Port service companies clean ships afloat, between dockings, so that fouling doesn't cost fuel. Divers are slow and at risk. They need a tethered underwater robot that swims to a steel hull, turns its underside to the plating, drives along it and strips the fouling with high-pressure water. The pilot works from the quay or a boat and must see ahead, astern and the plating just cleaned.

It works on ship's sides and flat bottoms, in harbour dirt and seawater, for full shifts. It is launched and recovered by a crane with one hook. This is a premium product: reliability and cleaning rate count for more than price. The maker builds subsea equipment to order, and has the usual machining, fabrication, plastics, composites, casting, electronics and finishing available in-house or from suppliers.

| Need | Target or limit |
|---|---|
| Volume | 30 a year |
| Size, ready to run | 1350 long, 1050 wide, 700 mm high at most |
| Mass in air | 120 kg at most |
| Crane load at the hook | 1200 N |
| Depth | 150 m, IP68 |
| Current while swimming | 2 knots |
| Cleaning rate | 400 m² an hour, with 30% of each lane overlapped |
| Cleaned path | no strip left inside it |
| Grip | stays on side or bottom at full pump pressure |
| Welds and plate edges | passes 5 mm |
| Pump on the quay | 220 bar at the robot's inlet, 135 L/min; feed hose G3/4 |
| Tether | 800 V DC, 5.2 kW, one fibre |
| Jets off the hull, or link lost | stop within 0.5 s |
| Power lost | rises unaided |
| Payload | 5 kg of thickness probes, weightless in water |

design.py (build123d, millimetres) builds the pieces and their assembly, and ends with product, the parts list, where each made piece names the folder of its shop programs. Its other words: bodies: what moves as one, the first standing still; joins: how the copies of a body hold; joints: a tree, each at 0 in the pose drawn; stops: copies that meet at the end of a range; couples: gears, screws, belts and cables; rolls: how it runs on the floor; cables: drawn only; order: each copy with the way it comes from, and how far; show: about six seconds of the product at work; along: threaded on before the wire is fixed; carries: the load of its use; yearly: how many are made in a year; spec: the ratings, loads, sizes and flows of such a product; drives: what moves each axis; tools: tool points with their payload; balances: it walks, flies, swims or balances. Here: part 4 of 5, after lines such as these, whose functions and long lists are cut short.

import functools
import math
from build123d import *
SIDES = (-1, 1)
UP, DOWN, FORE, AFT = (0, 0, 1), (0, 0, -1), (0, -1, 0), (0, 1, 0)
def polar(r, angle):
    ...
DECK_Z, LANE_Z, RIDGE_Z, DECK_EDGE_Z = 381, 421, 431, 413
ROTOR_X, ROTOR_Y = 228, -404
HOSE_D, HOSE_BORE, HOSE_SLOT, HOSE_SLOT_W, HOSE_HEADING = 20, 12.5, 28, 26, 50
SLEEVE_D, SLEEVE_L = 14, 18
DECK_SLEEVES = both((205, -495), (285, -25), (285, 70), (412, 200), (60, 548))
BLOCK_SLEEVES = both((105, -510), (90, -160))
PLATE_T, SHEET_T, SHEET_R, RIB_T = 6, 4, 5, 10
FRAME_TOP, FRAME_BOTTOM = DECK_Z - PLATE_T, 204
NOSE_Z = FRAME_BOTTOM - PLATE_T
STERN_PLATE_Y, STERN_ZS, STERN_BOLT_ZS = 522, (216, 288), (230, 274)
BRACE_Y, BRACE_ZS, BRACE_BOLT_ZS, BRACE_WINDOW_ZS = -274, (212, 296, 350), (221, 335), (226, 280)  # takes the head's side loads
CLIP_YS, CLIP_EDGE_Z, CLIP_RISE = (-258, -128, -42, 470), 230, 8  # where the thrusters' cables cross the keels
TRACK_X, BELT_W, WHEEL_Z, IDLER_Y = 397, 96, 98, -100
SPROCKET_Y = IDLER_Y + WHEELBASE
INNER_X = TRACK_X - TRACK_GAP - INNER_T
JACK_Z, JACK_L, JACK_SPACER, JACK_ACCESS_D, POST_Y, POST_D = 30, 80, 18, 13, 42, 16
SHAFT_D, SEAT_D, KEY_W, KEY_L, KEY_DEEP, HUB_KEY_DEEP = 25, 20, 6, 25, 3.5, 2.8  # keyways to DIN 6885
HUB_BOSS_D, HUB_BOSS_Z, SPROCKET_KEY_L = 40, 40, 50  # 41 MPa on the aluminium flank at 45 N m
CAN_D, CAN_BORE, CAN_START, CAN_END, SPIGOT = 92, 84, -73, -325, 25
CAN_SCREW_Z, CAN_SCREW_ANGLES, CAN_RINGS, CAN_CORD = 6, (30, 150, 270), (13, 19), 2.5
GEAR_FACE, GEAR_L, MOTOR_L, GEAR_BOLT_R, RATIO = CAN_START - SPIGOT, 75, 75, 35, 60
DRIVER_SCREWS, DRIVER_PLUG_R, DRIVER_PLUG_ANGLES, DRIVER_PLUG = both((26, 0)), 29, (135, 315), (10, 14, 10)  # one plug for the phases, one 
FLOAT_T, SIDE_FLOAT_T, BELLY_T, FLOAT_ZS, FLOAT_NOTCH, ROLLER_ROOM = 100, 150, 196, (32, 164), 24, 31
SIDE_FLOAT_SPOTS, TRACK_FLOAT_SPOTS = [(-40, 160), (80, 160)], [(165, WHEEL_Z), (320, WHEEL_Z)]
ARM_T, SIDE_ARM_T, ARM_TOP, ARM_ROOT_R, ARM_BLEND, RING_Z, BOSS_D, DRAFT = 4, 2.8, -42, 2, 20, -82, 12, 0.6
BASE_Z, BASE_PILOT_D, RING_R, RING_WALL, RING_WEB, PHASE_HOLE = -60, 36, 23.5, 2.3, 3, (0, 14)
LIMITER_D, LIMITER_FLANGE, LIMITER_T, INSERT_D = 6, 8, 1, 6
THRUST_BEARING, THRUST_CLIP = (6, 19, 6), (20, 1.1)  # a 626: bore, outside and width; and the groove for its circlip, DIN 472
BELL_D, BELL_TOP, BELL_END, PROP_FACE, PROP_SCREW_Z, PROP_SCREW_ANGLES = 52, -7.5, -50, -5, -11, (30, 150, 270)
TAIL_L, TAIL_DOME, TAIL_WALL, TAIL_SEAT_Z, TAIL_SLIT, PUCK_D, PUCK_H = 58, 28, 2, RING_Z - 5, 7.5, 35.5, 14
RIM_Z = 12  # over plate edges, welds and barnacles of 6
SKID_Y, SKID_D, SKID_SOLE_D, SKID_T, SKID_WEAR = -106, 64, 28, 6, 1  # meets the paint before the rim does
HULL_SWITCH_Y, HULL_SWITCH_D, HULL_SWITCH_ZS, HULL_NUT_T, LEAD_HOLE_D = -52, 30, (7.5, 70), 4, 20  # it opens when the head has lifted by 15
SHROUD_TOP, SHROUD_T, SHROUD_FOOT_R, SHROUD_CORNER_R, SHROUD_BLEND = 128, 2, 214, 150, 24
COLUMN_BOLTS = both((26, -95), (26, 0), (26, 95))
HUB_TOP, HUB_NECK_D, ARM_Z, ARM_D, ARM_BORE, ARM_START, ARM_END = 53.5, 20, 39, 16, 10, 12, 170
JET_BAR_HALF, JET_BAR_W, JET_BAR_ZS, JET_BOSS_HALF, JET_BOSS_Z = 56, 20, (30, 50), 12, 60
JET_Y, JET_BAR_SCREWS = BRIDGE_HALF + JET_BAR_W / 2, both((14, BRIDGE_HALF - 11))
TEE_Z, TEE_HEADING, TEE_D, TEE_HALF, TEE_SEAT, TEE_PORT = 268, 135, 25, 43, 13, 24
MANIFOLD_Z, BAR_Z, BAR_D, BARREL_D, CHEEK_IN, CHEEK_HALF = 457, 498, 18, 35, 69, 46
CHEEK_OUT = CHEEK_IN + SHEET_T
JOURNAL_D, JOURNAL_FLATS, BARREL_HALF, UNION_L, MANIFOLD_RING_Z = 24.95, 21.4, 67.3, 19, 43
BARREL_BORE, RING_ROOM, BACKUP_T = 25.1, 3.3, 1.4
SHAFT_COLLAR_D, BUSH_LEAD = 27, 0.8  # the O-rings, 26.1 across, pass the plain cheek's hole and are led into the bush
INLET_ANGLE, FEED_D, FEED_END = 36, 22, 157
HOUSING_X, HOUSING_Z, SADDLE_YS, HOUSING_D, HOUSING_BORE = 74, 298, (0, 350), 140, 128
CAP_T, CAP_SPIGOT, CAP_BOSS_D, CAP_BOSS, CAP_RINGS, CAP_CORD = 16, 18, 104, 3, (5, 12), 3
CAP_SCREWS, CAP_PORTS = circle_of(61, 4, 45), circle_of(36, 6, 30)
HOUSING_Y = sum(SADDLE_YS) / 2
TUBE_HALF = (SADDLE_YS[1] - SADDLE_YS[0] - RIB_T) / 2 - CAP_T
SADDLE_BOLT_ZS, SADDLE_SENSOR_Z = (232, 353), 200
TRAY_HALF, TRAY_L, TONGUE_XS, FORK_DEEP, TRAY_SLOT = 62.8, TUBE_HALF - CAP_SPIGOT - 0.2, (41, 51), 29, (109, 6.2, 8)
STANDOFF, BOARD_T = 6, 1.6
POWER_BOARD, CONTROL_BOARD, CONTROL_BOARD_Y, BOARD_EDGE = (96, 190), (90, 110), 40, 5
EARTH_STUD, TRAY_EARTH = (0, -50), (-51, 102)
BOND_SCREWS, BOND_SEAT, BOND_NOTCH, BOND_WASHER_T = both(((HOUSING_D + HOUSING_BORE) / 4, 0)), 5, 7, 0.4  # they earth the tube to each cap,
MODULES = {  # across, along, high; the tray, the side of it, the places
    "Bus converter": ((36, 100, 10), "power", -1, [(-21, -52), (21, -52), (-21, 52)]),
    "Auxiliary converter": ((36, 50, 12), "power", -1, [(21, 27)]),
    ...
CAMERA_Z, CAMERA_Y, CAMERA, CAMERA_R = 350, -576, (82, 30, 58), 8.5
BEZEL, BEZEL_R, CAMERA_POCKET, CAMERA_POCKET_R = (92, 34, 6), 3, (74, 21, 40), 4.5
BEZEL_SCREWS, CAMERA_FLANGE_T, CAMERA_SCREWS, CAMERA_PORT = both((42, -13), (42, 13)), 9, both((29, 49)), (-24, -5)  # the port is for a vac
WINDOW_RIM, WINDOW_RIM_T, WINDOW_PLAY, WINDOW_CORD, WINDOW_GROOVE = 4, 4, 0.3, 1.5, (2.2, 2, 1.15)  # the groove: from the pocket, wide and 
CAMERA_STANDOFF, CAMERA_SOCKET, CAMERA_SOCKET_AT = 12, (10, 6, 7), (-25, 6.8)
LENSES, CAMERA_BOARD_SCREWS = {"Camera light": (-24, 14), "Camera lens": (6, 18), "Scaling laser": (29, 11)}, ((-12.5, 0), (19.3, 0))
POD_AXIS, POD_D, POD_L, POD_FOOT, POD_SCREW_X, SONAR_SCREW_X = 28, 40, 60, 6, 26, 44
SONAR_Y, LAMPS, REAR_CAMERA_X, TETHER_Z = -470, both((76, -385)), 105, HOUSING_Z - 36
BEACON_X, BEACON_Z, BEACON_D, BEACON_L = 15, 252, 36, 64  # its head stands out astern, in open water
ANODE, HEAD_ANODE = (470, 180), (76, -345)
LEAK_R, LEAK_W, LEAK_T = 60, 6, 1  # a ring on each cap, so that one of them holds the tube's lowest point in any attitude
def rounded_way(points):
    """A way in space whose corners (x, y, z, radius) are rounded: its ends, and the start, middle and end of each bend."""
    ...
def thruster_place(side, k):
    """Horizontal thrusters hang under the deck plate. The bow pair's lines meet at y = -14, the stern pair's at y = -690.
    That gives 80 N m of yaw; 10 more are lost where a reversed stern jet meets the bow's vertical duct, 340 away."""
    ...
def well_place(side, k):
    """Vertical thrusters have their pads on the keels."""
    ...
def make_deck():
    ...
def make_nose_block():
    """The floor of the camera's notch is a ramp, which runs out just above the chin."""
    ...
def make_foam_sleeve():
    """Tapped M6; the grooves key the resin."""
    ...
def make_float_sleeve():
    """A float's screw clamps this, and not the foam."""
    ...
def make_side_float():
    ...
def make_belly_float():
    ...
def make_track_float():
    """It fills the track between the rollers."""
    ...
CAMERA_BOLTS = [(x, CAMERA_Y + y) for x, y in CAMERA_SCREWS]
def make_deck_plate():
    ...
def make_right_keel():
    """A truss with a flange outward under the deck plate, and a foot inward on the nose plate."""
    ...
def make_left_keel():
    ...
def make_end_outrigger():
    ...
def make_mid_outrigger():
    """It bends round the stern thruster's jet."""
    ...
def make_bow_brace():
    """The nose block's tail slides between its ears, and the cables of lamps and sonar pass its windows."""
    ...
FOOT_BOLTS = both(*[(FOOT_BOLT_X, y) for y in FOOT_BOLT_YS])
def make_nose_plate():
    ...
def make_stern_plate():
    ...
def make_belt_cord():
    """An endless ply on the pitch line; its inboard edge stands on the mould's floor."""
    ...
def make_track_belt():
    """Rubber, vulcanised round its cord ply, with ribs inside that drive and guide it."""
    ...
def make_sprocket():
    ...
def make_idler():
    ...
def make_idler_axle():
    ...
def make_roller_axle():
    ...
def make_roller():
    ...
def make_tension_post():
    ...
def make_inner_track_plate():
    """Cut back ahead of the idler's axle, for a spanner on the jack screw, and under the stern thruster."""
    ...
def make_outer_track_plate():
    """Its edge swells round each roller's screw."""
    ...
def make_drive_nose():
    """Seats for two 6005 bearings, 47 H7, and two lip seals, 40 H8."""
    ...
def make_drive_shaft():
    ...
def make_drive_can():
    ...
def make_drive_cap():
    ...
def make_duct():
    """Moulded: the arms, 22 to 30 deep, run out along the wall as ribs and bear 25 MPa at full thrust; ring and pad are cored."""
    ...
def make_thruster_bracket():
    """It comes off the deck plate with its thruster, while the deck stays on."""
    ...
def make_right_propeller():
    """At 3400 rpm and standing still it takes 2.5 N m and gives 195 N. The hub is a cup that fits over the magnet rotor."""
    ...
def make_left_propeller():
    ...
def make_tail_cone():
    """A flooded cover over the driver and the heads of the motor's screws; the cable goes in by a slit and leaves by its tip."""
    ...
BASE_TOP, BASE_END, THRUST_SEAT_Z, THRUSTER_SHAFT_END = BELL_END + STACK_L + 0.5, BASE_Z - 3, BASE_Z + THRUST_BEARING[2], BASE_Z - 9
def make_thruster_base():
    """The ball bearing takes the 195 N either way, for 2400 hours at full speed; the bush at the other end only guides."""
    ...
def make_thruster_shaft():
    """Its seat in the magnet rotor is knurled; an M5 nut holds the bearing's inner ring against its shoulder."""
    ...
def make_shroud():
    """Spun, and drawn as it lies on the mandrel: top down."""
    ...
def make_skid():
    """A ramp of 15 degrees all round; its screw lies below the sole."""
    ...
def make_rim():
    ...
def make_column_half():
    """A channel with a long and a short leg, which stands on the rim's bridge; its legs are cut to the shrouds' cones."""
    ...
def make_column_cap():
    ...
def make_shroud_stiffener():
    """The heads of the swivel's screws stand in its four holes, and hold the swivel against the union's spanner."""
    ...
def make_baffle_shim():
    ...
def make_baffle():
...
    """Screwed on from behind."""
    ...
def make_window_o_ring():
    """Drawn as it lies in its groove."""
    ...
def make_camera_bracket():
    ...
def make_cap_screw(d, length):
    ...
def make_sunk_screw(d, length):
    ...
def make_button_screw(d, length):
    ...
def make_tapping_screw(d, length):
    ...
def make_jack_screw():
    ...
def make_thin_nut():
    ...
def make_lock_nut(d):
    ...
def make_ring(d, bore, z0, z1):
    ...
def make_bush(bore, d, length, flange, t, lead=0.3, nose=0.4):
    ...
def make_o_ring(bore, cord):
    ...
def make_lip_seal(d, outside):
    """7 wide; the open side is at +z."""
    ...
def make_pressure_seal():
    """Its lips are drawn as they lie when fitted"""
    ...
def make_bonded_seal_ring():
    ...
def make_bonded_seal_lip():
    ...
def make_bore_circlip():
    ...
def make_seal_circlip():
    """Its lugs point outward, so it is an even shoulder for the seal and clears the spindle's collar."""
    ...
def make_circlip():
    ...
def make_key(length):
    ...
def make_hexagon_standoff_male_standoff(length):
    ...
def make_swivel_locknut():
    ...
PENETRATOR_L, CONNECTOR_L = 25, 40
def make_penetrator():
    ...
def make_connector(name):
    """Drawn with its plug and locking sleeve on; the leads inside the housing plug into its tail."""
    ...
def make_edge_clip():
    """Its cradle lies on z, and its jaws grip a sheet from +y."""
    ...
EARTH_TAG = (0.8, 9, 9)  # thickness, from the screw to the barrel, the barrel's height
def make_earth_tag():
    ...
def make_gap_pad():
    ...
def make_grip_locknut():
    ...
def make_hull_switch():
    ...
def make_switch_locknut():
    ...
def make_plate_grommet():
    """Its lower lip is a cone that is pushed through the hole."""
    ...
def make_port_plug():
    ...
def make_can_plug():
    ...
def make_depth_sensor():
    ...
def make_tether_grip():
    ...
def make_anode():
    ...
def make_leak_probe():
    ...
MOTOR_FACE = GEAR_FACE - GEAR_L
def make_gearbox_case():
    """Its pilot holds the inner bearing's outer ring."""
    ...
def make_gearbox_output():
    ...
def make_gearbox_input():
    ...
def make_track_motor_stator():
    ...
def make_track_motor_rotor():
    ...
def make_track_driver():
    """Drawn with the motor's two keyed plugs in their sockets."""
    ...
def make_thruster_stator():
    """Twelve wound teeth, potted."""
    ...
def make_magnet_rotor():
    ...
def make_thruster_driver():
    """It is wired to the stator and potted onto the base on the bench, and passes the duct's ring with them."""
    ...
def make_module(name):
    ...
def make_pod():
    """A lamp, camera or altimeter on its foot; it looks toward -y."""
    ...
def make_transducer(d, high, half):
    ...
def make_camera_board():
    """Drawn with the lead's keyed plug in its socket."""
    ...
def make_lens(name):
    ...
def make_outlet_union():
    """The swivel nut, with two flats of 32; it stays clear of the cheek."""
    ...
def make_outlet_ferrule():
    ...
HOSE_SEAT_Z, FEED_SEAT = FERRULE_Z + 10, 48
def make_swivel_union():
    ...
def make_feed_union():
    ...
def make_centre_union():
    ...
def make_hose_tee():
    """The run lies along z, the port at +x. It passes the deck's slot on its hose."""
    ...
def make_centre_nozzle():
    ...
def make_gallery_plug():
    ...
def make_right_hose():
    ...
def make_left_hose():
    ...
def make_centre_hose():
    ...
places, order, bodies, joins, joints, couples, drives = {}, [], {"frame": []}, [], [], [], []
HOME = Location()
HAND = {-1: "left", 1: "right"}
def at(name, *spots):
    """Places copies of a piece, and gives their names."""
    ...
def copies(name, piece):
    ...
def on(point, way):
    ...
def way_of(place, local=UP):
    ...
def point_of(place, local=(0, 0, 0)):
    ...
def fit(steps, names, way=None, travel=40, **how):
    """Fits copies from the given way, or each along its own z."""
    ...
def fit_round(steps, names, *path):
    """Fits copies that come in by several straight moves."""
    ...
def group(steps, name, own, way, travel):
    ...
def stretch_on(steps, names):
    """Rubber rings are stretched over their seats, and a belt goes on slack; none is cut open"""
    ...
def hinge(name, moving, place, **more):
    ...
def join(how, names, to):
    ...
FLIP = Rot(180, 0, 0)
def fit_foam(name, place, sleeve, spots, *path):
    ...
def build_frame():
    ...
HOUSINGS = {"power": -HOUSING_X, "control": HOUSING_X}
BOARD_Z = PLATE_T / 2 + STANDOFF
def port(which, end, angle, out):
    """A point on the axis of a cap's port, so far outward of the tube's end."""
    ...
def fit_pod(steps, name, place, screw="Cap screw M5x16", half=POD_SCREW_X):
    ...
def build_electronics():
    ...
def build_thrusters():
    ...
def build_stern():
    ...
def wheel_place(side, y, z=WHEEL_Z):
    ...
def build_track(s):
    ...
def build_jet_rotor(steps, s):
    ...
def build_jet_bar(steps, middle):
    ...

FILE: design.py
def build_head():
    middle = Pos(0, ROTOR_Y, 0)
    rim = at("Rim", middle)
    steps = [{"put": rim}]
    shrouds = join("weld", fit(steps, at("Shroud", *[Pos(s * ROTOR_X, ROTOR_Y, SHROUD_TOP) * FLIP for s in SIDES]), UP, 140), rim)  # TIG, stitched
    halves = at("Column half", middle, middle * Rot(0, 0, 180))
    for half, shroud in zip(halves, shrouds[::-1]):
        join("weld", fit(steps, [half], UP, 200), rim)
        join("weld", [shroud], [half])
    join("weld", halves[:1], halves[1:])
    join("weld", halves, fit(steps, at("Column cap", middle)))
    switch = middle * Pos(0, HULL_SWITCH_Y)
    fit(steps, at("Hull switch", switch), UP, 200)
    fit(steps, at("Switch locknut", switch * Pos(0, 0, RIM_Z) * FLIP), travel=20)
    skid = middle * Pos(0, SKID_Y, RIM_Z)
    fit(steps, at("Skid", skid), DOWN)
    fit(steps, at("Sunk screw M5x10", skid * Pos(0, 0, SKID_WEAR - SKID_T) * FLIP))
    for s in SIDES:
        build_jet_rotor(steps, s)
    build_jet_bar(steps, middle)
    plate, anode = [{"put": at("Nose plate", HOME)}], Plane((*HEAD_ANODE, NOSE_Z), x_dir=AFT, z_dir=DOWN).location  # it guards the plate against the stainless head
    fit(plate, at("Anode", anode))
    fit(plate, at("Cap screw M6x20", anode * Pos(0, 0, 12)))
    fit(plate, at("Plate grommet", middle * Pos(0, 0, NOSE_Z)), travel=15)
    group(steps, "nose plate", plate, UP, 40)
    fit(steps, at("Button screw M6x16", *[middle * Pos(*p, FRAME_BOTTOM) for p in COLUMN_BOLTS]))
    fit_pod(steps, "Sonar", Pos(0, SONAR_Y, FRAME_BOTTOM), "Cap screw M5x12", SONAR_SCREW_X)
    for lamp in LAMPS:
        fit_pod(steps, "Lamp", Pos(*lamp, FRAME_BOTTOM), "Cap screw M5x12")
    group(order, "head", steps, DOWN, 300)
    fit(order, at("Button screw M6x20", *[Pos(*p, FRAME_BOTTOM + SHEET_T) for p in FOOT_BOLTS]), travel=30)
    fit(order, at("Lock nut M6", *[Pos(*p, NOSE_Z) * FLIP for p in FOOT_BOLTS]), travel=20)


def build_nose():
    fit_foam("Nose block", HOME, "Foam sleeve", [Pos(*p, FRAME_TOP) for p in BLOCK_SLEEVES], (0, -480, 0))
    fit(order, at("Sunk screw M6x20", *[Pos(*p, DECK_Z) for p in BLOCK_SLEEVES]))
    face = Plane((0, CAMERA_Y, CAMERA_Z), x_dir=(1, 0, 0), z_dir=FORE).location
    floor, back = (face * Pos(0, 0, -size[2]) for size in (CAMERA_POCKET, CAMERA))
    steps, seat = [{"put": at("Camera housing", face)}], floor * Pos(0, 0, CAMERA_STANDOFF)
    fit(steps, at("Penetrator", back * FLIP))  # first, so that its lead hangs out of the front and is plugged into the board there
    fit(steps, at("Camera standoff", *[floor * Pos(*p) for p in CAMERA_BOARD_SCREWS]), travel=50)
    board, *optics = fit(steps, at("Camera board", seat) + [copy for name, (x, _) in LENSES.items() for copy in at(name, seat * Pos(x, 0, BOARD_T))])
    join("solder", optics, [board])
    fit(steps, at("Cap screw M3x5", *[seat * Pos(*p, BOARD_T) for p in CAMERA_BOARD_SCREWS]))
    fit(steps, at("Window O-ring", face * Pos(0, 0, WINDOW_SEAT - WINDOW_GROOVE[2] / 2)), travel=20)
    fit(steps, at("Camera window", face))
    fit(steps, at("Camera bezel", face))
    fit(steps, at("Cap screw M3x12", *[face * Pos(*p, CAMERA_FLANGE_Z) * FLIP for p in BEZEL_SCREWS]), travel=60)
    fit(steps, at("Can plug", back * Pos(*CAMERA_PORT) * FLIP))
    fit(order, at("Camera bracket", Pos(0, CAMERA_Y, FRAME_TOP - RIB_T)), FORE, 70)
    group(order, "camera", steps, FORE, 90)
    fit(order, at("Sunk screw M5x25", *[Pos(*p, DECK_Z) for p in CAMERA_BOLTS]))


def build_deck():
    fit_foam("Deck", HOME, "Foam sleeve", [Pos(*p, DECK_Z) * FLIP for p in DECK_SLEEVES], (0, 0, 150))
    for x, y in DECK_SLEEVES:
        out = (math.copysign(200, x), 0, 0) if abs(y) < SADDLE_YS[1] else (0, math.copysign(160, y), 0)
        fit_round(order, at("Cap screw M6x20", Pos(x, y, FRAME_TOP) * FLIP), (0, 0, -21), out)
    for s in SIDES:
        spots = [on((s * INNER_X, *p), (s, 0, 0)) for p in SIDE_FLOAT_SPOTS]
        fit_foam("Side float", Pos(min(s * INNER_X, s * (INNER_X - SIDE_FLOAT_T)), 0, 0) * Plane.YZ.location, "Float sleeve", spots, (-s * 10, 0, 0), (0, 0, -220))
        fit_round(order, at("Cap screw M6x25", *[spot * Pos(0, 0, -SLEEVE_L) * FLIP for spot in spots]), (-s * (SIDE_FLOAT_T + 20), 0, 0), (0, 0, -180))


INLET_WAY = (0, *polar(1, INLET_ANGLE))
SWIVEL_RANGE = [-44.5, 16.4]


def build_centre_feed(swivel_union):
    """Gives the tee, in which the right hose ends."""
    place, drop = Pos(ROTOR_X, ROTOR_Y, TEE_Z) * Rot(0, 0, TEE_HEADING), fit(order, at("Drop hose", Pos(ROTOR_X, ROTOR_Y, 0)))
    tee = fit(order, at("Hose tee", place))
    join("crimp", swivel_union + tee, drop)
    unions = at("Centre union", place * on((TEE_PORT, 0, 0), (1, 0, 0)), Pos(0, ROTOR_Y + JET_Y, JET_BOSS_Z))
    fit_round(order, unions[:1], (*polar(20, TEE_HEADING), 0), (0, 0, -40), (0, -300, 0))  # from the bow, under the outrigger
    fit(order, unions[1:], travel=20)
    hose = at("Centre hose", HOME)
    order.append({"put": hose, "in_place": "threaded"})
    join("crimp", unions, hose)
    return tee


def build_manifold():
    middle = (0, 0, MANIFOLD_Z)
    axis, swing = (Plane(middle, x_dir=way, z_dir=(1, 0, 0)).location for way in (AFT, INLET_WAY))
    inlet = Plane(middle, x_dir=(1, 0, 0), z_dir=INLET_WAY).location
    barrel = at("Manifold barrel", swing)
    steps = [{"put": barrel}]
    turning = barrel + join("weld", fit(steps, at("Inlet", inlet)), barrel)  # TIG with 2209 filler, full penetration, with the root purged
    turning += join("press", fit(steps, at("Manifold bush", swing * Pos(0, 0, BARREL_HALF), swing * FLIP * Pos(0, 0, BARREL_HALF))), barrel)
    group(order, "manifold barrel", steps, UP, 90)
    steps = [{"put": at("Manifold shaft", axis)}]
    stretch_on(steps, at("Back-up ring", *[axis * turn * Pos(0, 0, RING_GROOVE[1]) for turn in (HOME, FLIP)]))
    stretch_on(steps, at("Manifold O-ring", *[axis * Pos(0, 0, s * MANIFOLD_RING_Z) for s in SIDES]))
    group(order, "manifold shaft", steps, (1, 0, 0), 180)
    fit(order, at("Lifting bar", axis * Pos(0, BAR_Z - MANIFOLD_Z, 0)), UP)
    fit(order, at("Button screw M10x20", *[on((s * CHEEK_OUT, 0, BAR_Z), (s, 0, 0)) for s in SIDES]))
    for s in SIDES:
        outlet_place = on((s * CHEEK_OUT, 0, MANIFOLD_Z), (s, 0, 0))
        ends = fit(order, at("Outlet union", outlet_place) + at("Outlet ferrule", outlet_place) + at("Swivel union", Pos(s * ROTOR_X, ROTOR_Y, 0)), travel=30)[1:]
        if s > 0:
            ends[1:] = build_centre_feed(ends[1:])
        hose = at(f"{HAND[s].title()} hose", HOME)
        order.append({"put": hose, "in_place": "threaded"})
        join("crimp", ends, hose)  # the upper union is crimped on beforehand; the lower one screws onto the hose once that is through the deck
    feed = at("Feed hose", inlet)
    steps = [{"put": feed}]
    turning += feed + join("crimp", fit(steps, at("Feed union", inlet), way_of(inlet, DOWN)), feed)
    group(order, "feed hose", steps, INLET_WAY, 60)
    hinge("hose swivel", turning, axis, range=SWIVEL_RANGE, holds_by="load")  # the feed line swings it


build_frame()
build_electronics()
build_thrusters()
build_stern()
for side in SIDES:
    build_track(side)
build_head()
build_nose()
build_deck()
build_manifold()


# ---------------------------------------------------------------- cables
# 800 V, 7 A: from the surface; tether grip, main fuse 10 A, contactor, bus converters; the auxiliary converter lies between fuse and contactor.
#   The supply floats and is watched for leakage at the surface. The tether's screen is earthed to the power housing's rear cap and to its tray, and two screws
#   with toothed washers earth the tube to each cap; the faces under tags and washers, and those between tubes, caps, saddles and keels, are masked in anodising and greased.
# 48 V, 105 A: three bus converters to the power board, which has a fuse and a plug for each drive; the controller holds their sum to this.
#   8 thrusters, 23 A each and 28 A peak, fuse 30 A: one cable with 48 V and RS-485 to the driver in the tail cone, three phases to the stator.
#   2 track drives, 7 A each and 13 A peak, fuse 15 A: the same cable to the driver in the can, phases and Hall lead to the motor.
# 12 V, 8 A: auxiliary converter, link cable, control board; it feeds computer, fibre switch and inertial unit by a fuse of 4 A, and switches both lamps, fuse 4 A,
#   and the contactor's coil, fuse 1 A. The three cameras, sonar, altimeter, beacon and hull switch have a resettable fuse each.
# 5 V, 0.2 A: the control board's regulator, for its controller, the RS-485 port and the depth sensor.
# Data: the tether's fibre runs on by the link cable to the fibre switch, which has Ethernet to the computer, three cameras and the sonar.
#   Drives, altimeter and beacon share one biased RS-485 bus; its ground core, in the link cable, joins the returns of 12 V and 48 V at one point.
# Stop chain: the pump's dump valve, at the surface, is open unless the pump permit holds it shut. The permit's current runs through the hull switch in the head,
#   an optocoupler, a switch that the controller closes while depth and attitude put the whole head under water, and the switch of the contactor's coil.
#   The optocoupler closes the fibre switch's contact input, which the console repeats for as long as it has light, in series with the stop button.
#   So the jets die within 0.2 s when the head lifts, passes an edge or broaches, and when power or link fails. The stop button, a lost link and a wet leak probe
#   take the permit first; the contactor, and with it all drives, drops 0.5 s later, and for button and probe the console's safety relay then cuts the 800 V.
# But for the 48 V between converters and board, the cores that go to one unit, feed and return, are drawn as one lead

POWER_D, SENSOR_D, LEAD_D, SIGNAL_D, FIBRE_BEND = 7, 5, 3.5, 2, 10
OUTLET_X, OUTLET_YS, INLET_X, INLET_YS = 40, (-68, -36, -4, 28, 60), 7.5, (82, 68, 54)  # plugs of the power board, and a pair of studs for each converter
BUS_X, BUS_AHEAD, BUS_LINK_Y = 32.75, 16, 78  # its RS-485 plugs
PLUG_X, PLUG_YS = 38, (-36, -18, 0, 18, 36)  # plugs of the control board
END_PLUG_Y, HOST_PLUG_X, STOP_PLUG_X, COIL_X, LEAK_XS = 48, 16, 28, -18, (8, 20)  # and those at its ends
LOOP, LOOP_W = 55, 24  # a lead to a rear cap runs so far past its plug and back, which lets the cap come out by 110
cables = []


def cable(d, finish, *points, bend=0):
    start, bends, end = rounded_way([(*p, bend or 3 * d + 0.5) for p in points])
    stations = [(start, Vector(points[1]) - start)]
    for (first, _, last), corner in zip(bends, points[1:]):
        stations += [(first, Vector(corner) - first), (last, last - Vector(corner))]
    stations.append((end, end - Vector(points[-2])))
    cables.append({"d": d, "finish": finish, "through": [["frame", [round(v, 2) for v in p], [round(v, 4) for v in way.normalized()]] for p, way in stations]})


def on_tray(which, x, y, z):
    return HOUSINGS[which] + x, HOUSING_Y + y, HOUSING_Z + z


def service_loop(which, x, y, z):
    """The corners of a hairpin ahead of a point."""
    return [on_tray(which, x - aside, y - LOOP, z) for aside in (math.copysign(LOOP_W, x), 0)]


def from_port(d, which, end, angle, terminal, straight, *points):
    """A cable from its terminal on a board, through a connector and on by points; straight: how far it runs out before its first bend."""
    inside = port(which, end, angle, -CAP_SPIGOT)
    x, y, z = port(which, end, angle, -CAP_SPIGOT - 17)
    high, tip = HOUSING_Z + 44, on_tray(which, *terminal, BOARD_Z + BOARD_T)
    rise = [(HOUSINGS[which] + 0.8 * (x - HOUSINGS[which]), y, high)] if z < HOUSING_Z else []
    cable(LEAD_D, "red plastic", inside, (x, y, z), *rise, *service_loop(which, *terminal, 44) * (end > 0), (*tip[:2], high), tip)
    if which == "power":
        bus = on_tray(which, math.copysign(BUS_X, terminal[0]), terminal[1] - BUS_AHEAD, BOARD_Z + BOARD_T)
        cable(SIGNAL_D, "blue plastic", inside, (x, y, z), *rise, *service_loop(which, bus[0] - HOUSINGS[which], bus[1] - HOUSING_Y, 44) * (end > 0), (*bus[:2], high), bus)
    first = [port(which, end, angle, CAP_T + CAP_BOSS + CONNECTOR_L + straight)] if straight else []
    cable(d, "black rubber", inside, *first, *points)


def into_thruster(place, before):
    """The last corner, so far behind the tail cone, and the driver."""
    return tuple(point_of(place, (0, 0, RING_Z - TAIL_L - before))), tuple(point_of(place, (0, 0, RING_Z - PUCK_H)))


def motor_coil(place):
    """One turn from a track motor's back to its plug: 210 of lead, which lets the cap come out by 140."""
    back, end, r = MOTOR_FACE - MOTOR_L, CAN_END + SPIGOT + 4 + DRIVER_PLUG[2] / 2, DRIVER_PLUG_R / math.cos(math.pi / 6)
    turn = [(*polar(r, 30 + 60 * k), back - 16 + (end - back + 16) * k / 5) for k in range(6)]
    return [tuple(point_of(place, p)) for p in ((*polar(20, -45), back), (*polar(20, -45), back - 16), *turn, (DRIVER_PLUG_R, -DRIVER_PLUG[1] / 2, end))]


def through_clip(side, k, inside, outside):
    """The corners on both sides of a keel, at so much from the middle."""
    return [(side * x, CLIP_YS[k], CLIP_EDGE_Z + CLIP_RISE) for x in (inside, outside)]


def outlet(side, k):
    return side * OUTLET_X, OUTLET_YS[k]


def plug(side, k):
    return side * PLUG_X, CONTROL_BOARD_Y + PLUG_YS[k]


from_port(POWER_D, "power", -1, 270, outlet(-1, 2), 35, *through_clip(-1, 1, 120, 186), *into_thruster(well_place(-1, 0), 46))
from_port(POWER_D, "power", -1, 330, outlet(1, 2), 60, *through_clip(1, 1, 120, 186), *into_thruster(well_place(1, 0), 46))
from_port(POWER_D, "power", -1, 210, outlet(-1, 1), 175, *through_clip(-1, 0, 112, 190), *into_thruster(thruster_place(-1, 0), 64))
from_port(POWER_D, "power", -1, 30, outlet(1, 1), 47, (0, -122, 286), (100, -215, 286), *through_clip(1, 0, 112, 190), *into_thruster(thruster_place(1, 0), 64))
from_port(POWER_D, "power", -1, 150, outlet(-1, 0), 37, *through_clip(-1, 2, 126, 186), (-230, 135, 242), *into_thruster(thruster_place(-1, 1), 28))
from_port(POWER_D, "power", -1, 90, outlet(1, 0), 37, (128, -75, 334), *through_clip(1, 2, 126, 186), (230, 135, 242), *into_thruster(thruster_place(1, 1), 28))
from_port(POWER_D, "power", 1, 150, outlet(-1, 4), 25, *through_clip(-1, 3, 125, 176), *into_thruster(well_place(-1, 1), 46))
from_port(POWER_D, "power", 1, 90, outlet(1, 4), 67, (60, 460, 290), *through_clip(1, 3, 125, 176), *into_thruster(well_place(1, 1), 46))
for side, angle in zip(SIDES, (210, 330)):
    can = wheel_place(side, SPROCKET_Y)
    from_port(POWER_D, "power", 1, angle, outlet(side, 3), 40, (side * 16, SPROCKET_Y, 180), (side * 16, SPROCKET_Y, WHEEL_Z), tuple(point_of(can, (0, 0, CAN_END + SPIGOT))))
    for d, colour, plug_angle in zip((SENSOR_D, LEAD_D), ("red", "grey"), DRIVER_PLUG_ANGLES):
        cable(d, f"{colour} plastic", *motor_coil(can * Rot(0, 0, plug_angle)))
    for place in [where(side, k) for where in (well_place, thruster_place) for k in (0, 1)]:
        cable(4, "red plastic", *[tuple(point_of(place, (*PHASE_HOLE, z))) for z in (RING_Z, BELL_END)])

from_port(SENSOR_D, "control", -1, 150, plug(-1, 0), 56, (0, -114, CAMERA_Z), (0, CAMERA_Y + CAMERA_POCKET[2], CAMERA_Z))
PIGTAIL_Y, (SOCKET_X, SOCKET_Z) = CAMERA_Y + CAMERA_POCKET[2] - 8, CAMERA_SOCKET_AT

cable(SIGNAL_D, "grey plastic", (0, CAMERA_Y + CAMERA_POCKET[2], CAMERA_Z),
      *[(x, PIGTAIL_Y, CAMERA_Z + z) for x, z in ((0, 0), (12, -SOCKET_Z), (34, -SOCKET_Z), (34, SOCKET_Z), (SOCKET_X + CAMERA_SOCKET[0] / 2, SOCKET_Z))])
from_port(SENSOR_D, "control", -1, 90, (-STOP_PLUG_X, CONTROL_BOARD_Y - END_PLUG_Y), 18, (88, -60, 296), (88, -84, 232), (14, -215, 234), (4, BRACE_Y - 10, 240), (0, ROTOR_Y, 228), (0, ROTOR_Y, 160),
          *[(0, ROTOR_Y + HULL_SWITCH_Y, HULL_SWITCH_ZS[1] + up) for up in (30, 0)])
LAMP_Z, LAMP_BACK = FRAME_BOTTOM + POD_AXIS, LAMPS[0][1] + POD_L / 2
from_port(SENSOR_D, "control", -1, 270, plug(1, 2), 145, (LAMPS[1][0], LAMP_BACK + 50, LAMP_Z), (LAMPS[1][0], LAMP_BACK, LAMP_Z))
from_port(SENSOR_D, "control", -1, 30, plug(1, 0), 55, (60, -125, 274), (LAMPS[0][0], -230, 274), (LAMPS[0][0], LAMP_BACK + 40, LAMP_Z), (LAMPS[0][0], LAMP_BACK, LAMP_Z))
from_port(SENSOR_D, "control", -1, 330, plug(1, 1), 75, (0, -260, 266), (0, SONAR_Y + 70, 245), (0, SONAR_Y + 28, 245))
for end, y, k in ((-1, SADDLE_YS[0], 1), (1, SADDLE_YS[1], 2)):
    y += end * (RIB_T / 2 + POD_AXIS)
    from_port(SENSOR_D, "control", end, 210, plug(-1, k), 28, (0, y + end * 33, 280), (0, y, 280), (0, y, SADDLE_SENSOR_Z + POD_L / 2))
from_port(SENSOR_D, "control", 1, 30, plug(1, 4), 0, (REAR_CAMERA_X, STERN_PLATE_Y - POD_L / 2, STERN_ZS[1] + POD_AXIS))
from_port(SENSOR_D, "control", 1, 90, plug(1, 3), 35, (BEACON_X, 480, BEACON_Z), (BEACON_X, STERN_PLATE_Y - RIB_T / 2 - POD_FOOT, BEACON_Z))
from_port(POWER_D, "control", 1, 150, plug(-1, 4), 25, port("power", 1, 30, CAP_T + CAP_BOSS + CONNECTOR_L + 25), port("power", 1, 30, -CAP_SPIGOT))
cable(POWER_D, "yellow plastic", (-HOUSING_X, STERN_PLATE_Y + 37, TETHER_Z), port("power", 1, 270, -CAP_SPIGOT))

UNDER, TOP, CAP_IN, LINK_X = -PLATE_T / 2, BOARD_Z + BOARD_T, TUBE_HALF - CAP_SPIGOT, CAP_PORTS[0][0]  # the trays' underside, the boards' top, the caps' inside
WAY_Y = TRAY_L - 17  # the forks of the trays


def lead(which, d, colour, *points, bend=0):
    cable(d, f"{colour} plastic", *[on_tray(which, *p) for p in points], bend=bend)


def tail(end, angle):
    """Out of a port's inner end, as far as the tray's fork."""
    x, z = polar(CAP_PORTS[0][1] * 2, angle)
    return (x, end * CAP_IN, z), (x, end * WAY_Y, z)


TAG_X, TAG_Z = EARTH_TAG[1:]
lead("power", LEAD_D, "green", tail(1, 270)[0], (0, 112, -36), (TAG_X, 112, -EARTH_STUD[1]), (TAG_X, CAP_IN - TAG_Z, -EARTH_STUD[1]))
TRAY_TAG = TRAY_EARTH[0] + TAG_X, TRAY_EARTH[1]
lead("power", LEAD_D, "green", *tail(1, 270), (-10, WAY_Y, 38), (-18, TRAY_TAG[1] - LOOP, 38), (TRAY_TAG[0], TRAY_TAG[1] - LOOP, 38), (*TRAY_TAG, 38), (*TRAY_TAG, TAG_Z - UNDER))
lead("power", LEAD_D, "orange", *tail(1, 270), (4, WAY_Y - 6, -56), (4, -25 - LOOP, -50), (32, -25 - LOOP, -42), (47, -25, -36), (47, -25, UNDER - 16))
lead("power", LEAD_D, "orange", (47, -50, UNDER - 16), (47, -50, -33), (44, 108, -33), (21, 108, -25), (21, 94, -25))
for (x, y), stud_y in zip(MODULES["Bus converter"][3][::-1], INLET_YS):
    lead("power", LEAD_D, "orange", (14, 62, -32), (14, 48, -32), (x, y - 20 * (y > 0), -32), (x, y - 20 * (y > 0), UNDER - 10))
    for pole, colour in zip(SIDES, ("red", "black")):
        lane, stud = 3 * pole - 20, (pole * INLET_X, stud_y)
        way = [(x * 1.4, y + 8 * pole, UNDER - 10), (x * 1.4, y + 8 * pole, -46 if x > 0 else -28), (lane, 10, -44), (lane, 120, -44), (lane + 10, 120, 36), (*stud, 36), (*stud, TOP)]
        lead("power", 4, colour, *way[:2], *way[2 + (y > 0):])
lead("power", LEAD_D, "orange", (30, 62, -30), (30, 34, -30), (30, 34, UNDER - 12))
lead("power", LEAD_D, "grey", *tail(1, 30), (28, WAY_Y, -46), (-3, 80, -46), (-3, 20 - LOOP, -46), (21, 20 - LOOP, -46), (21, 20, -46), (21, 20, UNDER - 12))
lead("power", SIGNAL_D, "yellow", *tail(1, 270), *tail(1, 30)[::-1], bend=FIBRE_BEND)
lead("power", SIGNAL_D, "grey", *tail(1, 30), (LINK_X, WAY_Y, -46), (10, 88 - LOOP, -46), (26, 88 - LOOP, -46), (26, 88, -46), (26, 88, UNDER - 36))
lead("power", SIGNAL_D, "blue", *tail(1, 30), (16, WAY_Y, 40), (16, BUS_LINK_Y - LOOP, 40), (BUS_X, BUS_LINK_Y - LOOP, 40), (BUS_X, BUS_LINK_Y, 40), (BUS_X, BUS_LINK_Y, TOP))
lead("power", SIGNAL_D, "grey", *tail(1, 30), (-12, WAY_Y, LEAK_R - 2), (-12, CAP_IN - LEAK_T, LEAK_R - 2))
lead("power", SIGNAL_D, "grey", *tail(1, 30), *[(x, y, LEAK_R - 2) for x, y in ((14, WAY_Y), (14, 0), (0, 0), (0, LOOP), (-14, LOOP), (-14, LEAK_T - CAP_IN))])

FRONT_PLUGS, REAR_PLUGS, DEPTH_PLUG = CONTROL_BOARD_Y - END_PLUG_Y, CONTROL_BOARD_Y + END_PLUG_Y, plug(-1, 3)
SWITCH_Z = UNDER - MODULES["Fibre switch"][0][2]


def to_plug(x, y, z):
    """Round a service loop, and down into a plug of the control board."""
    beside = x - math.copysign(LOOP_W, x)
    return (beside, WAY_Y, z), (beside, y - LOOP, z), (x, y - LOOP, z), (x, y, z), (x, y, TOP)


lead("control", LEAD_D, "grey", (0, TUBE_HALF + CAP_T + CAP_BOSS - 18, -36), (0, WAY_Y, -36), *to_plug(*DEPTH_PLUG, 36))
lead("control", LEAD_D, "grey", (0, FRONT_PLUGS, TOP), (0, FRONT_PLUGS, 40), (0, -45, 40), (0, -45, -UNDER + 22))
lead("control", LEAD_D, "blue", (18, -94, 15), (18, -116, 15), (18, -116, -40), (18, 20, -40), (18, 20, SWITCH_Z))
lead("control", LEAD_D, "grey", (-14, -94, 15), (-14, -116, 15), (-14, -116, -14), (-14, -82, -14))
lead("control", SIGNAL_D, "yellow", *tail(1, 150), (-LINK_X, WAY_Y, -44), (-LINK_X, 80 - LOOP, -44), (-10, 80 - LOOP, -44), (-10, 80, -44), (-10, 80, SWITCH_Z), bend=FIBRE_BEND)
lead("control", LEAD_D, "blue", *tail(1, 30), (LINK_X, WAY_Y, -44), (LINK_X, 80 - LOOP, -44), (6, 80 - LOOP, -44), (6, 80, -44), (6, 80, SWITCH_Z))
for angle, x in ((150, -24), (210, -10), (330, 6)):
    way = tail(-1, angle)
    lead("control", LEAD_D, "blue", *way, (way[1][0], -WAY_Y + 14 * (angle > 180), -44), (x, 8, -44), (x, 8, SWITCH_Z))
lead("control", SIGNAL_D, "grey", (-12, CAP_IN - LEAK_T, LEAK_R - 2), (-12, WAY_Y + 8, LEAK_R - 2), *to_plug(LEAK_XS[0], REAR_PLUGS, 30))
lead("control", SIGNAL_D, "grey", (0, LEAK_T - CAP_IN, LEAK_R - 2), (0, REAR_PLUGS - 20, LEAK_R - 2), (LEAK_XS[0], REAR_PLUGS, 36), (LEAK_XS[0], REAR_PLUGS, TOP))
for x in (LEAK_XS[1], COIL_X):
    lead("control", SIGNAL_D, "grey", *tail(1, 150), *to_plug(x, REAR_PLUGS, 33))
lead("control", SIGNAL_D, "grey", (HOST_PLUG_X, FRONT_PLUGS, TOP), (HOST_PLUG_X, FRONT_PLUGS, 34), (28, -112, 34), (28, -112, -32), (28, 10, -32), (28, 10, SWITCH_Z))
lead("control", SIGNAL_D, "grey", (STOP_PLUG_X, FRONT_PLUGS, TOP), (STOP_PLUG_X, FRONT_PLUGS, 30), (37, -111, 30), (37, -111, -32), (33, 0, -32), (33, 0, SWITCH_Z))
lead("control", SIGNAL_D, "grey", (-HOST_PLUG_X, FRONT_PLUGS, TOP), (-HOST_PLUG_X, FRONT_PLUGS, 34), (-6, -112, 34), (-6, -112, -18), (-6, -82, -18))


if __name__ == "__main__":
    assembly = Compound(children=[
        *copies("Deck plate", make_deck_plate()),  # Deck plate
        *copies("Left keel", make_left_keel()),  # Left keel
        *copies("Right keel", make_right_keel()),  # Right keel
        *copies("Lock nut M6", make_lock_nut(6)),  # Lock nut M6
        *copies("End outrigger", make_end_outrigger()),  # End outrigger
        *copies("Mid outrigger", make_mid_outrigger()),  # Mid outrigger
        *copies("Edge clip", make_edge_clip()),  # Edge clip
        *copies("Bow brace", make_bow_brace()),  # Bow brace
        *copies("Keyed cheek", make_keyed_cheek()),  # Keyed cheek
        *copies("Plain cheek", make_plain_cheek()),  # Plain cheek
        *copies("Cheek backing", make_cheek_backing()),  # Cheek backing
        *copies("Lock nut M8", make_lock_nut(8)),  # Lock nut M8
        *copies("Inlet rest", make_inlet_rest()),  # Inlet rest
        *copies("Housing saddle", make_housing_saddle()),  # Housing saddle
        *copies("Power tray", make_power_tray()),  # Power tray
        *copies("Bus converter", make_module("Bus converter")),  # Bus converter
        *copies("Auxiliary converter", make_module("Auxiliary converter")),  # Auxiliary converter
        *copies("Contactor", make_module("Contactor")),  # Contactor
        *copies("Main fuse", make_module("Main fuse")),  # Main fuse
        *copies("Gap pad", make_gap_pad()),  # Gap pad
        *copies("Standoff", make_hexagon_standoff_male_standoff(STANDOFF)),  # Standoff
        *copies("Camera standoff", make_hexagon_standoff_male_standoff(CAMERA_STANDOFF)),  # Camera standoff
        *copies("Power board", make_power_board()),  # Power board
        *copies("Housing cap", make_housing_cap()),  # Housing cap
        *copies("Housing O-ring", make_o_ring(123, CAP_CORD)),  # Housing O-ring
        *copies("Bulkhead connector", make_connector("Bulkhead connector")),  # Bulkhead connector
        *copies("Tether connector", make_connector("Tether connector")),  # Tether connector
        *copies("Link connector", make_connector("Link connector")),  # Link connector
        *copies("Sensor connector", make_connector("Sensor connector")),  # Sensor connector
        *copies("Housing tube", make_housing_tube()),  # Housing tube
        *copies("Leak probe", make_leak_probe()),  # Leak probe
        *copies("Earth tag", make_earth_tag()),  # Earth tag
        *copies("Toothed washer", make_ring(6, 3.2, 0, BOND_WASHER_T)),  # Toothed washer
        *copies("Control tray", make_control_tray()),  # Control tray
        *copies("Computer", make_module("Computer")),  # Computer
        *copies("Fibre switch", make_module("Fibre switch")),  # Fibre switch
        *copies("Inertial unit", make_module("Inertial unit")),  # Inertial unit
        *copies("Control board", make_control_board()),  # Control board
        *copies("Port plug", make_port_plug()),  # Port plug
        *copies("Depth sensor", make_depth_sensor()),  # Depth sensor
        *copies("Subsea camera", make_pod()),  # Subsea camera
        *copies("Altimeter", make_pod()),  # Altimeter
        *copies("Thruster base", make_thruster_base()),  # Thruster base
        *copies("Thruster bush", make_bush(8, 10, 10, 15, 1)),  # Thruster bush
        *copies("Lead grommet", make_ring(4.95, 4, BASE_END, BELL_END - 2)),  # Lead grommet
        *copies("Thruster stator", make_thruster_stator()),  # Thruster stator
        *copies("Magnet rotor", make_magnet_rotor()),  # Magnet rotor
        *copies("Thruster shaft", make_thruster_shaft()),  # Thruster shaft
        *copies("Left propeller", make_left_propeller()),  # Left propeller
        *copies("Bearing 626 inner ring", make_ring(10.2, THRUST_BEARING[0], 0, THRUST_BEARING[2])),  # Bearing 626 inner ring
        *copies("Bearing 626 outer ring", make_ring(THRUST_BEARING[1], 10.3, 0, THRUST_BEARING[2])),  # Bearing 626 outer ring
        *copies("Bore circlip", make_bore_circlip()),  # Bore circlip
        *copies("Washer M5", make_ring(10, 5.3, 0, 1)),  # Washer M5
        *copies("Lock nut M5", make_lock_nut(5)),  # Lock nut M5
        *copies("Compression limiter", make_bush(4.3, LIMITER_D, BASE_Z - RING_Z + LIMITER_T, LIMITER_FLANGE, LIMITER_T, 0.2, 0.1)),  # Compression limiter
        *copies("Tapping screw", make_tapping_screw(2.9, 13)),  # Tapping screw
        *copies("Duct", make_duct()),  # Duct
        *copies("Insert M5", make_ring(INSERT_D, 5, -8, 0)),  # Insert M5
        *copies("Thruster driver", make_thruster_driver()),  # Thruster driver
        *copies("Tail cone", make_tail_cone()),  # Tail cone
        *copies("Thruster bracket", make_thruster_bracket()),  # Thruster bracket
        *copies("Right propeller", make_right_propeller()),  # Right propeller
        *copies("Stern plate", make_stern_plate()),  # Stern plate
        *copies("Tether grip", make_tether_grip()),  # Tether grip
        *copies("Grip locknut", make_grip_locknut()),  # Grip locknut
        *copies("Acoustic beacon", make_transducer(BEACON_D, BEACON_L, POD_SCREW_X)),  # Acoustic beacon
        *copies("Inner track plate", make_inner_track_plate()),  # Inner track plate
        *copies("Drive shaft", make_drive_shaft()),  # Drive shaft
        *copies("Bearing 6005 inner ring", make_ring(32, 25, 0, 12)),  # Bearing 6005 inner ring
        *copies("Bearing 6005 outer ring", make_ring(47, 32.1, 0, 12)),  # Bearing 6005 outer ring
        *copies("Drive nose", make_drive_nose()),  # Drive nose
        *copies("Drive lip seal", make_lip_seal(SHAFT_D, 40)),  # Drive lip seal
        *copies("Key", make_key(KEY_L)),  # Key
        *copies("Sprocket key", make_key(SPROCKET_KEY_L)),  # Sprocket key
        *copies("Gearbox case", make_gearbox_case()),  # Gearbox case
        *copies("Gearbox output", make_gearbox_output()),  # Gearbox output
        *copies("Gearbox input", make_gearbox_input()),  # Gearbox input
        *copies("Track motor stator", make_track_motor_stator()),  # Track motor stator
        *copies("Track motor rotor", make_track_motor_rotor()),  # Track motor rotor
        *copies("Can O-ring", make_o_ring(80, CAN_CORD)),  # Can O-ring
        *copies("Drive can", make_drive_can()),  # Drive can
        *copies("Drive cap", make_drive_cap()),  # Drive cap
        *copies("Track driver", make_track_driver()),  # Track driver
        *copies("Penetrator", make_penetrator()),  # Penetrator
        *copies("Can plug", make_can_plug()),  # Can plug
        *copies("Sprocket", make_sprocket()),  # Sprocket
        *copies("Sprocket washer", make_ring(30, 8.4, 0, 2)),  # Sprocket washer
        *copies("Anode", make_anode()),  # Anode
        *copies("Tension post", make_tension_post()),  # Tension post
        *copies("Idler", make_idler()),  # Idler
        *copies("Idler bush", make_bush(20, 23, 16.5, 30, 1.5)),  # Idler bush
        *copies("Idler axle", make_idler_axle()),  # Idler axle
        *copies("Circlip", make_circlip()),  # Circlip
        *copies("Jack screw", make_jack_screw()),  # Jack screw
        *copies("Thin nut M6", make_thin_nut()),  # Thin nut M6
        *copies("Jack spacer", make_ring(10, 6.3, 0, JACK_SPACER)),  # Jack spacer
        *copies("Roller axle", make_roller_axle()),  # Roller axle
        *copies("Roller", make_roller()),  # Roller
        *copies("Track float", make_track_float()),  # Track float
        *copies("Foam sleeve", make_foam_sleeve()),  # Foam sleeve
        *copies("Belly float", make_belly_float()),  # Belly float
        *copies("Float sleeve", make_float_sleeve()),  # Float sleeve
        *copies("Track belt", make_track_belt()),  # Track belt
        *copies("Belt cord", make_belt_cord()),  # Belt cord
        *copies("Outer track plate", make_outer_track_plate()),  # Outer track plate
        *copies("Rim", make_rim()),  # Rim
        *copies("Shroud", make_shroud()),  # Shroud
        *copies("Column half", make_column_half()),  # Column half
        *copies("Column cap", make_column_cap()),  # Column cap
        *copies("Skid", make_skid()),  # Skid
        *copies("Hull switch", make_hull_switch()),  # Hull switch
        *copies("Switch locknut", make_switch_locknut()),  # Switch locknut
        *copies("Plate grommet", make_plate_grommet()),  # Plate grommet
        *copies("Spindle", make_spindle()),  # Spindle
        *copies("Feed tube", make_feed_tube()),  # Feed tube
        *copies("Bearing 7002 inner ring", make_ring(20.4, 15, 0, 9)),  # Bearing 7002 inner ring
        *copies("Bearing 7002 outer ring", make_ring(32, 20.5, 0, 9)),  # Bearing 7002 outer ring
        *copies("Swivel barrel", make_swivel_barrel()),  # Swivel barrel
        *copies("Swivel lip seal", make_lip_seal(15, 26)),  # Swivel lip seal
        *copies("Seal circlip", make_seal_circlip()),  # Seal circlip
        *copies("Hub lip seal", make_lip_seal(HUB_NECK_D, 30)),  # Hub lip seal
        *copies("Hub O-ring", make_o_ring(12.5, 1.5)),  # Hub O-ring
        *copies("Rotor hub", make_rotor_hub()),  # Rotor hub
        *copies("Rotor arm", make_rotor_arm()),  # Rotor arm
        *copies("Nozzle head", make_nozzle_head()),  # Nozzle head
        *copies("Bonded seal ring", make_bonded_seal_ring()),  # Bonded seal ring
        *copies("Bonded seal lip", make_bonded_seal_lip()),  # Bonded seal lip
        *copies("Nozzle", make_nozzle()),  # Nozzle
        *copies("Seal carrier", make_seal_carrier()),  # Seal carrier
        *copies("Carrier O-ring", make_o_ring(29, 1.5)),  # Carrier O-ring
        *copies("Pressure seal", make_pressure_seal()),  # Pressure seal
        *copies("Swivel cap", make_swivel_cap()),  # Swivel cap
        *copies("Shroud stiffener", make_shroud_stiffener()),  # Shroud stiffener
        *copies("Baffle shim", make_baffle_shim()),  # Baffle shim
        *copies("Baffle", make_baffle()),  # Baffle
        *copies("Lock nut M4", make_lock_nut(4)),  # Lock nut M4
        *copies("Swivel locknut", make_swivel_locknut()),  # Swivel locknut
        *copies("Jet bar", make_jet_bar()),  # Jet bar
        *copies("Centre nozzle", make_centre_nozzle()),  # Centre nozzle
        *copies("Gallery plug", make_gallery_plug()),  # Gallery plug
        *copies("Nose plate", make_nose_plate()),  # Nose plate
        *copies("Sonar", make_transducer(56, 64, SONAR_SCREW_X)),  # Sonar
        *copies("Lamp", make_pod()),  # Lamp
        *copies("Nose block", make_nose_block()),  # Nose block
        *copies("Camera housing", make_camera_housing()),  # Camera housing
        *copies("Camera board", make_camera_board()),  # Camera board
        *copies("Camera light", make_lens("Camera light")),  # Camera light
        *copies("Camera lens", make_lens("Camera lens")),  # Camera lens
        *copies("Scaling laser", make_lens("Scaling laser")),  # Scaling laser
        *copies("Camera window", make_camera_window()),  # Camera window
        *copies("Window O-ring", make_window_o_ring()),  # Window O-ring
        *copies("Camera bezel", make_camera_bezel()),  # Camera bezel
        *copies("Camera bracket", make_camera_bracket()),  # Camera bracket
        *copies("Deck", make_deck()),  # Deck
        *copies("Side float", make_side_float()),  # Side float
        *copies("Manifold barrel", make_manifold_barrel()),  # Manifold barrel
        *copies("Inlet", make_inlet()),  # Inlet
        *copies("Manifold bush", make_bush(25, 28, 16.5, 35, 1.5, BUSH_LEAD)),  # Manifold bush
        *copies("Manifold shaft", make_manifold_shaft()),  # Manifold shaft
        *copies("Back-up ring", make_ring(BARREL_BORE - 0.05, 21.15, 0.1 - BACKUP_T, 0)),  # Back-up ring
        *copies("Manifold O-ring", make_o_ring(21, 2.5)),  # Manifold O-ring
        *copies("Lifting bar", make_lifting_bar()),  # Lifting bar
        *copies("Outlet union", make_outlet_union()),  # Outlet union
        *copies("Outlet ferrule", make_outlet_ferrule()),  # Outlet ferrule
        *copies("Swivel union", make_swivel_union()),  # Swivel union
        *copies("Left hose", make_left_hose()),  # Left hose
        *copies("Right hose", make_right_hose()),  # Right hose
        *copies("Drop hose", make_ring(HOSE_D, HOSE_BORE, HOSE_SEAT_Z, TEE_Z - TEE_SEAT)),  # Drop hose
        *copies("Hose tee", make_hose_tee()),  # Hose tee
        *copies("Centre union", make_centre_union()),  # Centre union
        *copies("Centre hose", make_centre_hose()),  # Centre hose
        *copies("Feed hose", make_ring(FEED_D, 14, FEED_SEAT, FEED_END)),  # Feed hose
        *copies("Feed union", make_feed_union()),  # Feed union
        *copies("Button screw M4x10", make_button_screw(4, 10)),  # Button screw M4x10
        *copies("Button screw M4x20", make_button_screw(4, 20)),  # Button screw M4x20
        *copies("Button screw M5x20", make_button_screw(5, 20)),  # Button screw M5x20
        *copies("Button screw M6x16", make_button_screw(6, 16)),  # Button screw M6x16
        *copies("Button screw M6x20", make_button_screw(6, 20)),  # Button screw M6x20
        *copies("Button screw M8x12", make_button_screw(8, 12)),  # Button screw M8x12
        *copies("Button screw M8x16", make_button_screw(8, 16)),  # Button screw M8x16
        *copies("Button screw M10x20", make_button_screw(10, 20)),  # Button screw M10x20
        *copies("Cap screw M3x5", make_cap_screw(3, 5)),  # Cap screw M3x5
        *copies("Cap screw M3x8", make_cap_screw(3, 8)),  # Cap screw M3x8
        *copies("Cap screw M3x10", make_cap_screw(3, 10)),  # Cap screw M3x10
        *copies("Cap screw M3x12", make_cap_screw(3, 12)),  # Cap screw M3x12
        *copies("Cap screw M4x30", make_cap_screw(4, 30)),  # Cap screw M4x30
        *copies("Cap screw M5x12", make_cap_screw(5, 12)),  # Cap screw M5x12
        *copies("Cap screw M5x16", make_cap_screw(5, 16)),  # Cap screw M5x16
        *copies("Cap screw M5x20", make_cap_screw(5, 20)),  # Cap screw M5x20
        *copies("Cap screw M6x20", make_cap_screw(6, 20)),  # Cap screw M6x20
        *copies("Cap screw M6x25", make_cap_screw(6, 25)),  # Cap screw M6x25
        *copies("Cap screw M6x40", make_cap_screw(6, 40)),  # Cap screw M6x40
        *copies("Cap screw M8x20", make_cap_screw(8, 20)),  # Cap screw M8x20
        *copies("Cap screw M8x25", make_cap_screw(8, 25)),  # Cap screw M8x25
        *copies("Sunk screw M3x10", make_sunk_screw(3, 10)),  # Sunk screw M3x10
        *copies("Sunk screw M5x10", make_sunk_screw(5, 10)),  # Sunk screw M5x10
        *copies("Sunk screw M5x12", make_sunk_screw(5, 12)),  # Sunk screw M5x12
        *copies("Sunk screw M5x16", make_sunk_screw(5, 16)),  # Sunk screw M5x16
        *copies("Sunk screw M5x25", make_sunk_screw(5, 25)),  # Sunk screw M5x25
        *copies("Sunk screw M6x20", make_sunk_screw(6, 20)),  # Sunk screw M6x20
    ])

ALUMINIUM, SHEET_ALUMINIUM, STAINLESS = "aluminium 6061-T6", "aluminium 5052-H32", "stainless steel 316"
DUPLEX = "duplex stainless steel 2205"
BLACK, YELLOW, STEEL = "#161616 paint", "#e0a62a paint", "stainless steel"
ANODISED = "#141414"


def made(material, finish, *names):
    return {name: {"folder": name.lower().replace(" ", "_"), "material": material, "finish": finish} for name in names}


def bought(what, material, finish, grams, *threads, **more):
    return {"bought": what, "material": material, "finish": finish, "grams": grams, **({"threads": list(threads)} if threads else {}), **more}


def thread(male, d, pitch, start, end):
    ends = [[0, 0, v] if isinstance(v, (int, float)) else list(v) for v in (start, end)]
    return {"male": male, "d": d, "pitch": pitch, "from": ends[0], "to": ends[1]}


SCREW_STANDARDS = {"Cap": "ISO4762", "Sunk": "ISO10642", "Button": "ISO7380"}
STANDARD_PARTS = {
    **{name: f"{SCREW_STANDARDS[name.split()[0]]} {name.split()[2]}" for name in places if name.split()[0] in SCREW_STANDARDS},
    "Jack screw": f"ISO4017 M6x{JACK_L}", "Thin nut M6": "ISO4035 M6", "Washer M5": "ISO7089 M5", "Tapping screw": "TAPPING 2.9x13", **{f"Lock nut M{d}": f"ISO10511 M{d}" for d in (4, 5, 6, 8)}}
GEARBOX = "planetary gearbox 60 mm, three stages, 60:1, 45 N m, keyed hollow output"
TRACK_MOTOR = "brushless motor 58 mm, 48 V 300 W, 3000 rpm, 0.9 N m, with Hall sensors"
THRUSTER_MOTOR = "frameless flooded outrunner motor 52 x 43, 48 V 1100 W, 3400 rpm, 2.6 N m"
CAMERA_UNIT = "camera module 1080p 12 V 4 W on its board, with LED light and 520 nm scaling laser"
BONDED_SEAL = "bonded seal G 1/4, 13.74 x 20.57 x 2.03, nitrile, 400 bar"
SWIVEL_BEARING = "angular contact ball bearing 7002 AC, 15 x 32 x 9, stainless, ground for mounting in sets"
THRUSTER_BEARING = "sealed hybrid ball bearing 626-2RS for seawater, 6 x 19 x 6, nitrogen stainless rings, ceramic balls, C 1.95 kN"
OUTLET_UNION = "crimp union with swivel nut G1/2 and face seal, for hose DN12, 280 bar"
HOSE = "compact wire-braided hose DN12, ISO 11237 R19, 280 bar, least bend radius 90"
PORT_THREAD = thread(True, 16, 1.5, 0, -18)

pieces = {
    **made("foam", YELLOW, "Deck", "Nose block"),
    **made("foam", BLACK, "Side float", "Belly float", "Track float"),  # the same foam, sealed with resin under its paint
    **made("acetal (POM)", "light grey plastic", "Baffle", "Baffle shim"),
    **made(SHEET_ALUMINIUM, ANODISED, "Deck plate", "Left keel", "Right keel", "Nose plate"),
    **made(ALUMINIUM, ANODISED, "End outrigger", "Mid outrigger", "Bow brace", "Stern plate", "Thruster bracket", "Housing saddle", "Inner track plate", "Camera bracket", "Drive nose", "Drive can", "Drive cap", "Thruster base", "Housing tube", "Housing cap"),

    **made(ALUMINIUM, "aluminium", "Outer track plate", "Sprocket", "Idler", "Camera housing", "Power tray", "Control tray"),
    **made(STAINLESS, STEEL, "Foam sleeve", "Float sleeve", "Idler axle", "Roller axle", "Tension post", "Drive shaft", "Thruster shaft", "Shroud", "Rim", "Column half", "Column cap", "Shroud stiffener", "Swivel cap", "Swivel barrel",
           "Rotor hub", "Rotor arm", "Nozzle head", "Keyed cheek", "Plain cheek", "Manifold shaft", "Spindle", "Camera bezel"),
    **made(DUPLEX, STEEL, "Manifold barrel", "Inlet", "Lifting bar", "Cheek backing"),
    **made(STAINLESS, "chrome", "Feed tube"),
    **made("stainless steel 420", STEEL, "Nozzle"),  # hardened wear parts, which unscrew
    **made("phosphor bronze", "bronze", "Seal carrier"),
    **made("acetal (POM)", "light grey plastic", "Roller"),
    **made("acetal (POM)", "#e0a62a plastic", "Inlet rest"),
    **made("PBT-GF30", "#141414 plastic", "Duct"),
    **made("PA12", "#141414 plastic", "Tail cone", "Skid"),
    **made("PA12", "#4a4a4a plastic", "Left propeller", "Right propeller"),
    **made("rubber CR", "black rubber", "Track belt"),
    **made("acrylic", "clear", "Camera window"),
    **made("FR4", "green", "Power board", "Control board"),
    **made(STAINLESS, STEEL, "Jet bar"),
    **{name: {"bought": what, "material": STAINLESS, "finish": STEEL} for name, what in STANDARD_PARTS.items()},  # screws in tapped holes, nozzles and rotor hubs have threadlocker, which is left out
    **{f"Bearing 6005 {ring} ring": {"bought": "BEARING 6005", "material": "stainless steel 420", "finish": STEEL} for ring in ("inner", "outer")},
    **{f"Bearing 7002 {ring} ring": bought(SWIVEL_BEARING, "stainless steel 420", STEEL, grams) for ring, grams in (("inner", 10), ("outer", 20))},
    **{f"Bearing 626 {ring} ring": bought(THRUSTER_BEARING, "stainless steel 420", STEEL, grams) for ring, grams in (("inner", 2.5), ("outer", 5))},
    "Bore circlip": bought("bore circlip DIN 472 19 x 1, groove 20 x 1.1, stainless", "stainless spring steel 301", STEEL, 0.8, flexible=True),
    "Seal circlip": bought("inverted bore circlip JV 26 x 1.2, groove 27.2 x 1.3 as DIN 472, stainless", "stainless spring steel 301", STEEL, 1.7, flexible=True),
    "Compression limiter": bought("headed compression limiter M4, knurled, 4.3 x 6 x 22, head 8 x 1, A4", STAINLESS, STEEL, 2.7),
    "Insert M5": {"bought": "INSERT M5x8"},
    "Housing O-ring": {"bought": "ORING 123x3", "material": "rubber NBR"},
    "Can O-ring": {"bought": "ORING 80x2.5", "material": "rubber NBR"},
    "Manifold O-ring": {"bought": "ORING 21x2.5", "material": "rubber NBR"},
    "Hub O-ring": {"bought": "ORING 12.5x1.5", "material": "rubber NBR"},
    "Carrier O-ring": {"bought": "ORING 29x1.5", "material": "rubber NBR"},
    "Window O-ring": bought("O-ring of 1.5 cord, 196 round, nitrile", "rubber NBR", "black rubber", 0.4),
    "Belt cord": bought("endless rubberised aramid cord ply 94 x 1.2, 1701 long, 20 kN", "fabric", "black rubber", 235),
    "Jack spacer": bought("plain spacer 6.3 x 10 x 18, A4", STAINLESS, STEEL, 6.8),
    "Toothed washer": bought("toothed lock washer DIN 6798 A, 3.2 x 6 x 0.4, A4", STAINLESS, STEEL, 0.06),  # drawn without its teeth
    "Back-up ring": bought("scarf-cut back-up ring 21 x 25 x 1.3, PTFE", "PTFE", "white plastic", 0.4, flexible=True),
    "Bonded seal ring": bought(BONDED_SEAL, STAINLESS, STEEL, 2),
    "Bonded seal lip": bought(BONDED_SEAL, "rubber NBR", "black rubber", 0.15),
    "Edge clip": bought("edge clip for sheet of 4 mm, with a cradle for a cable of 7 mm, nylon", "PA6", "black plastic", 1),
    "Lead grommet": bought("sleeve grommet 4 x 5 x 11, neoprene", "rubber CR", "black rubber", 0.1),
    "Earth tag": bought("flag ring terminal M4, 2.5 mm2, tinned copper", "copper", "tin", 1),
    "Gap pad": bought("self-adhesive thermal gap pad 230 x 6 x 1.5 with a slip skin, 5 W/mK", "silicone", "grey rubber", 6),
    "Grip locknut": bought("thin panel nut M20x1.5, hexagon 24, 3 thick, A4", STAINLESS, STEEL, 4.4, thread(False, 20, 1.5, 0, 3)),
    "Sprocket washer": bought("penny washer M8, 30 x 2, A4", STAINLESS, STEEL, 10),
    "Circlip": bought("shaft circlip DIN 471 20 x 1.2, groove 19 x 1.3, stainless", "stainless spring steel 301", STEEL, 1.3, flexible=True),
    "Key": bought("parallel key DIN6885 A 6 x 6 x 25, A4", STAINLESS, STEEL, 6.7),
    "Sprocket key": bought("parallel key DIN6885 A 6 x 6 x 50, A4", STAINLESS, STEEL, 14),
    "Standoff": bought("male-female hexagon standoff M3 x 6 + 6, 5.5 across flats, brass", "brass", "brass", 1.4, thread(True, 3, 0.5, -0.75, -6), thread(False, 3, 0.5, 6, 1.5)),
    "Camera standoff": bought("male-female hexagon standoff M3 x 12 + 6, 5.5 across flats, brass", "brass", "brass", 2.6, thread(True, 3, 0.5, -0.75, -6), thread(False, 3, 0.5, 12, 7.5)),
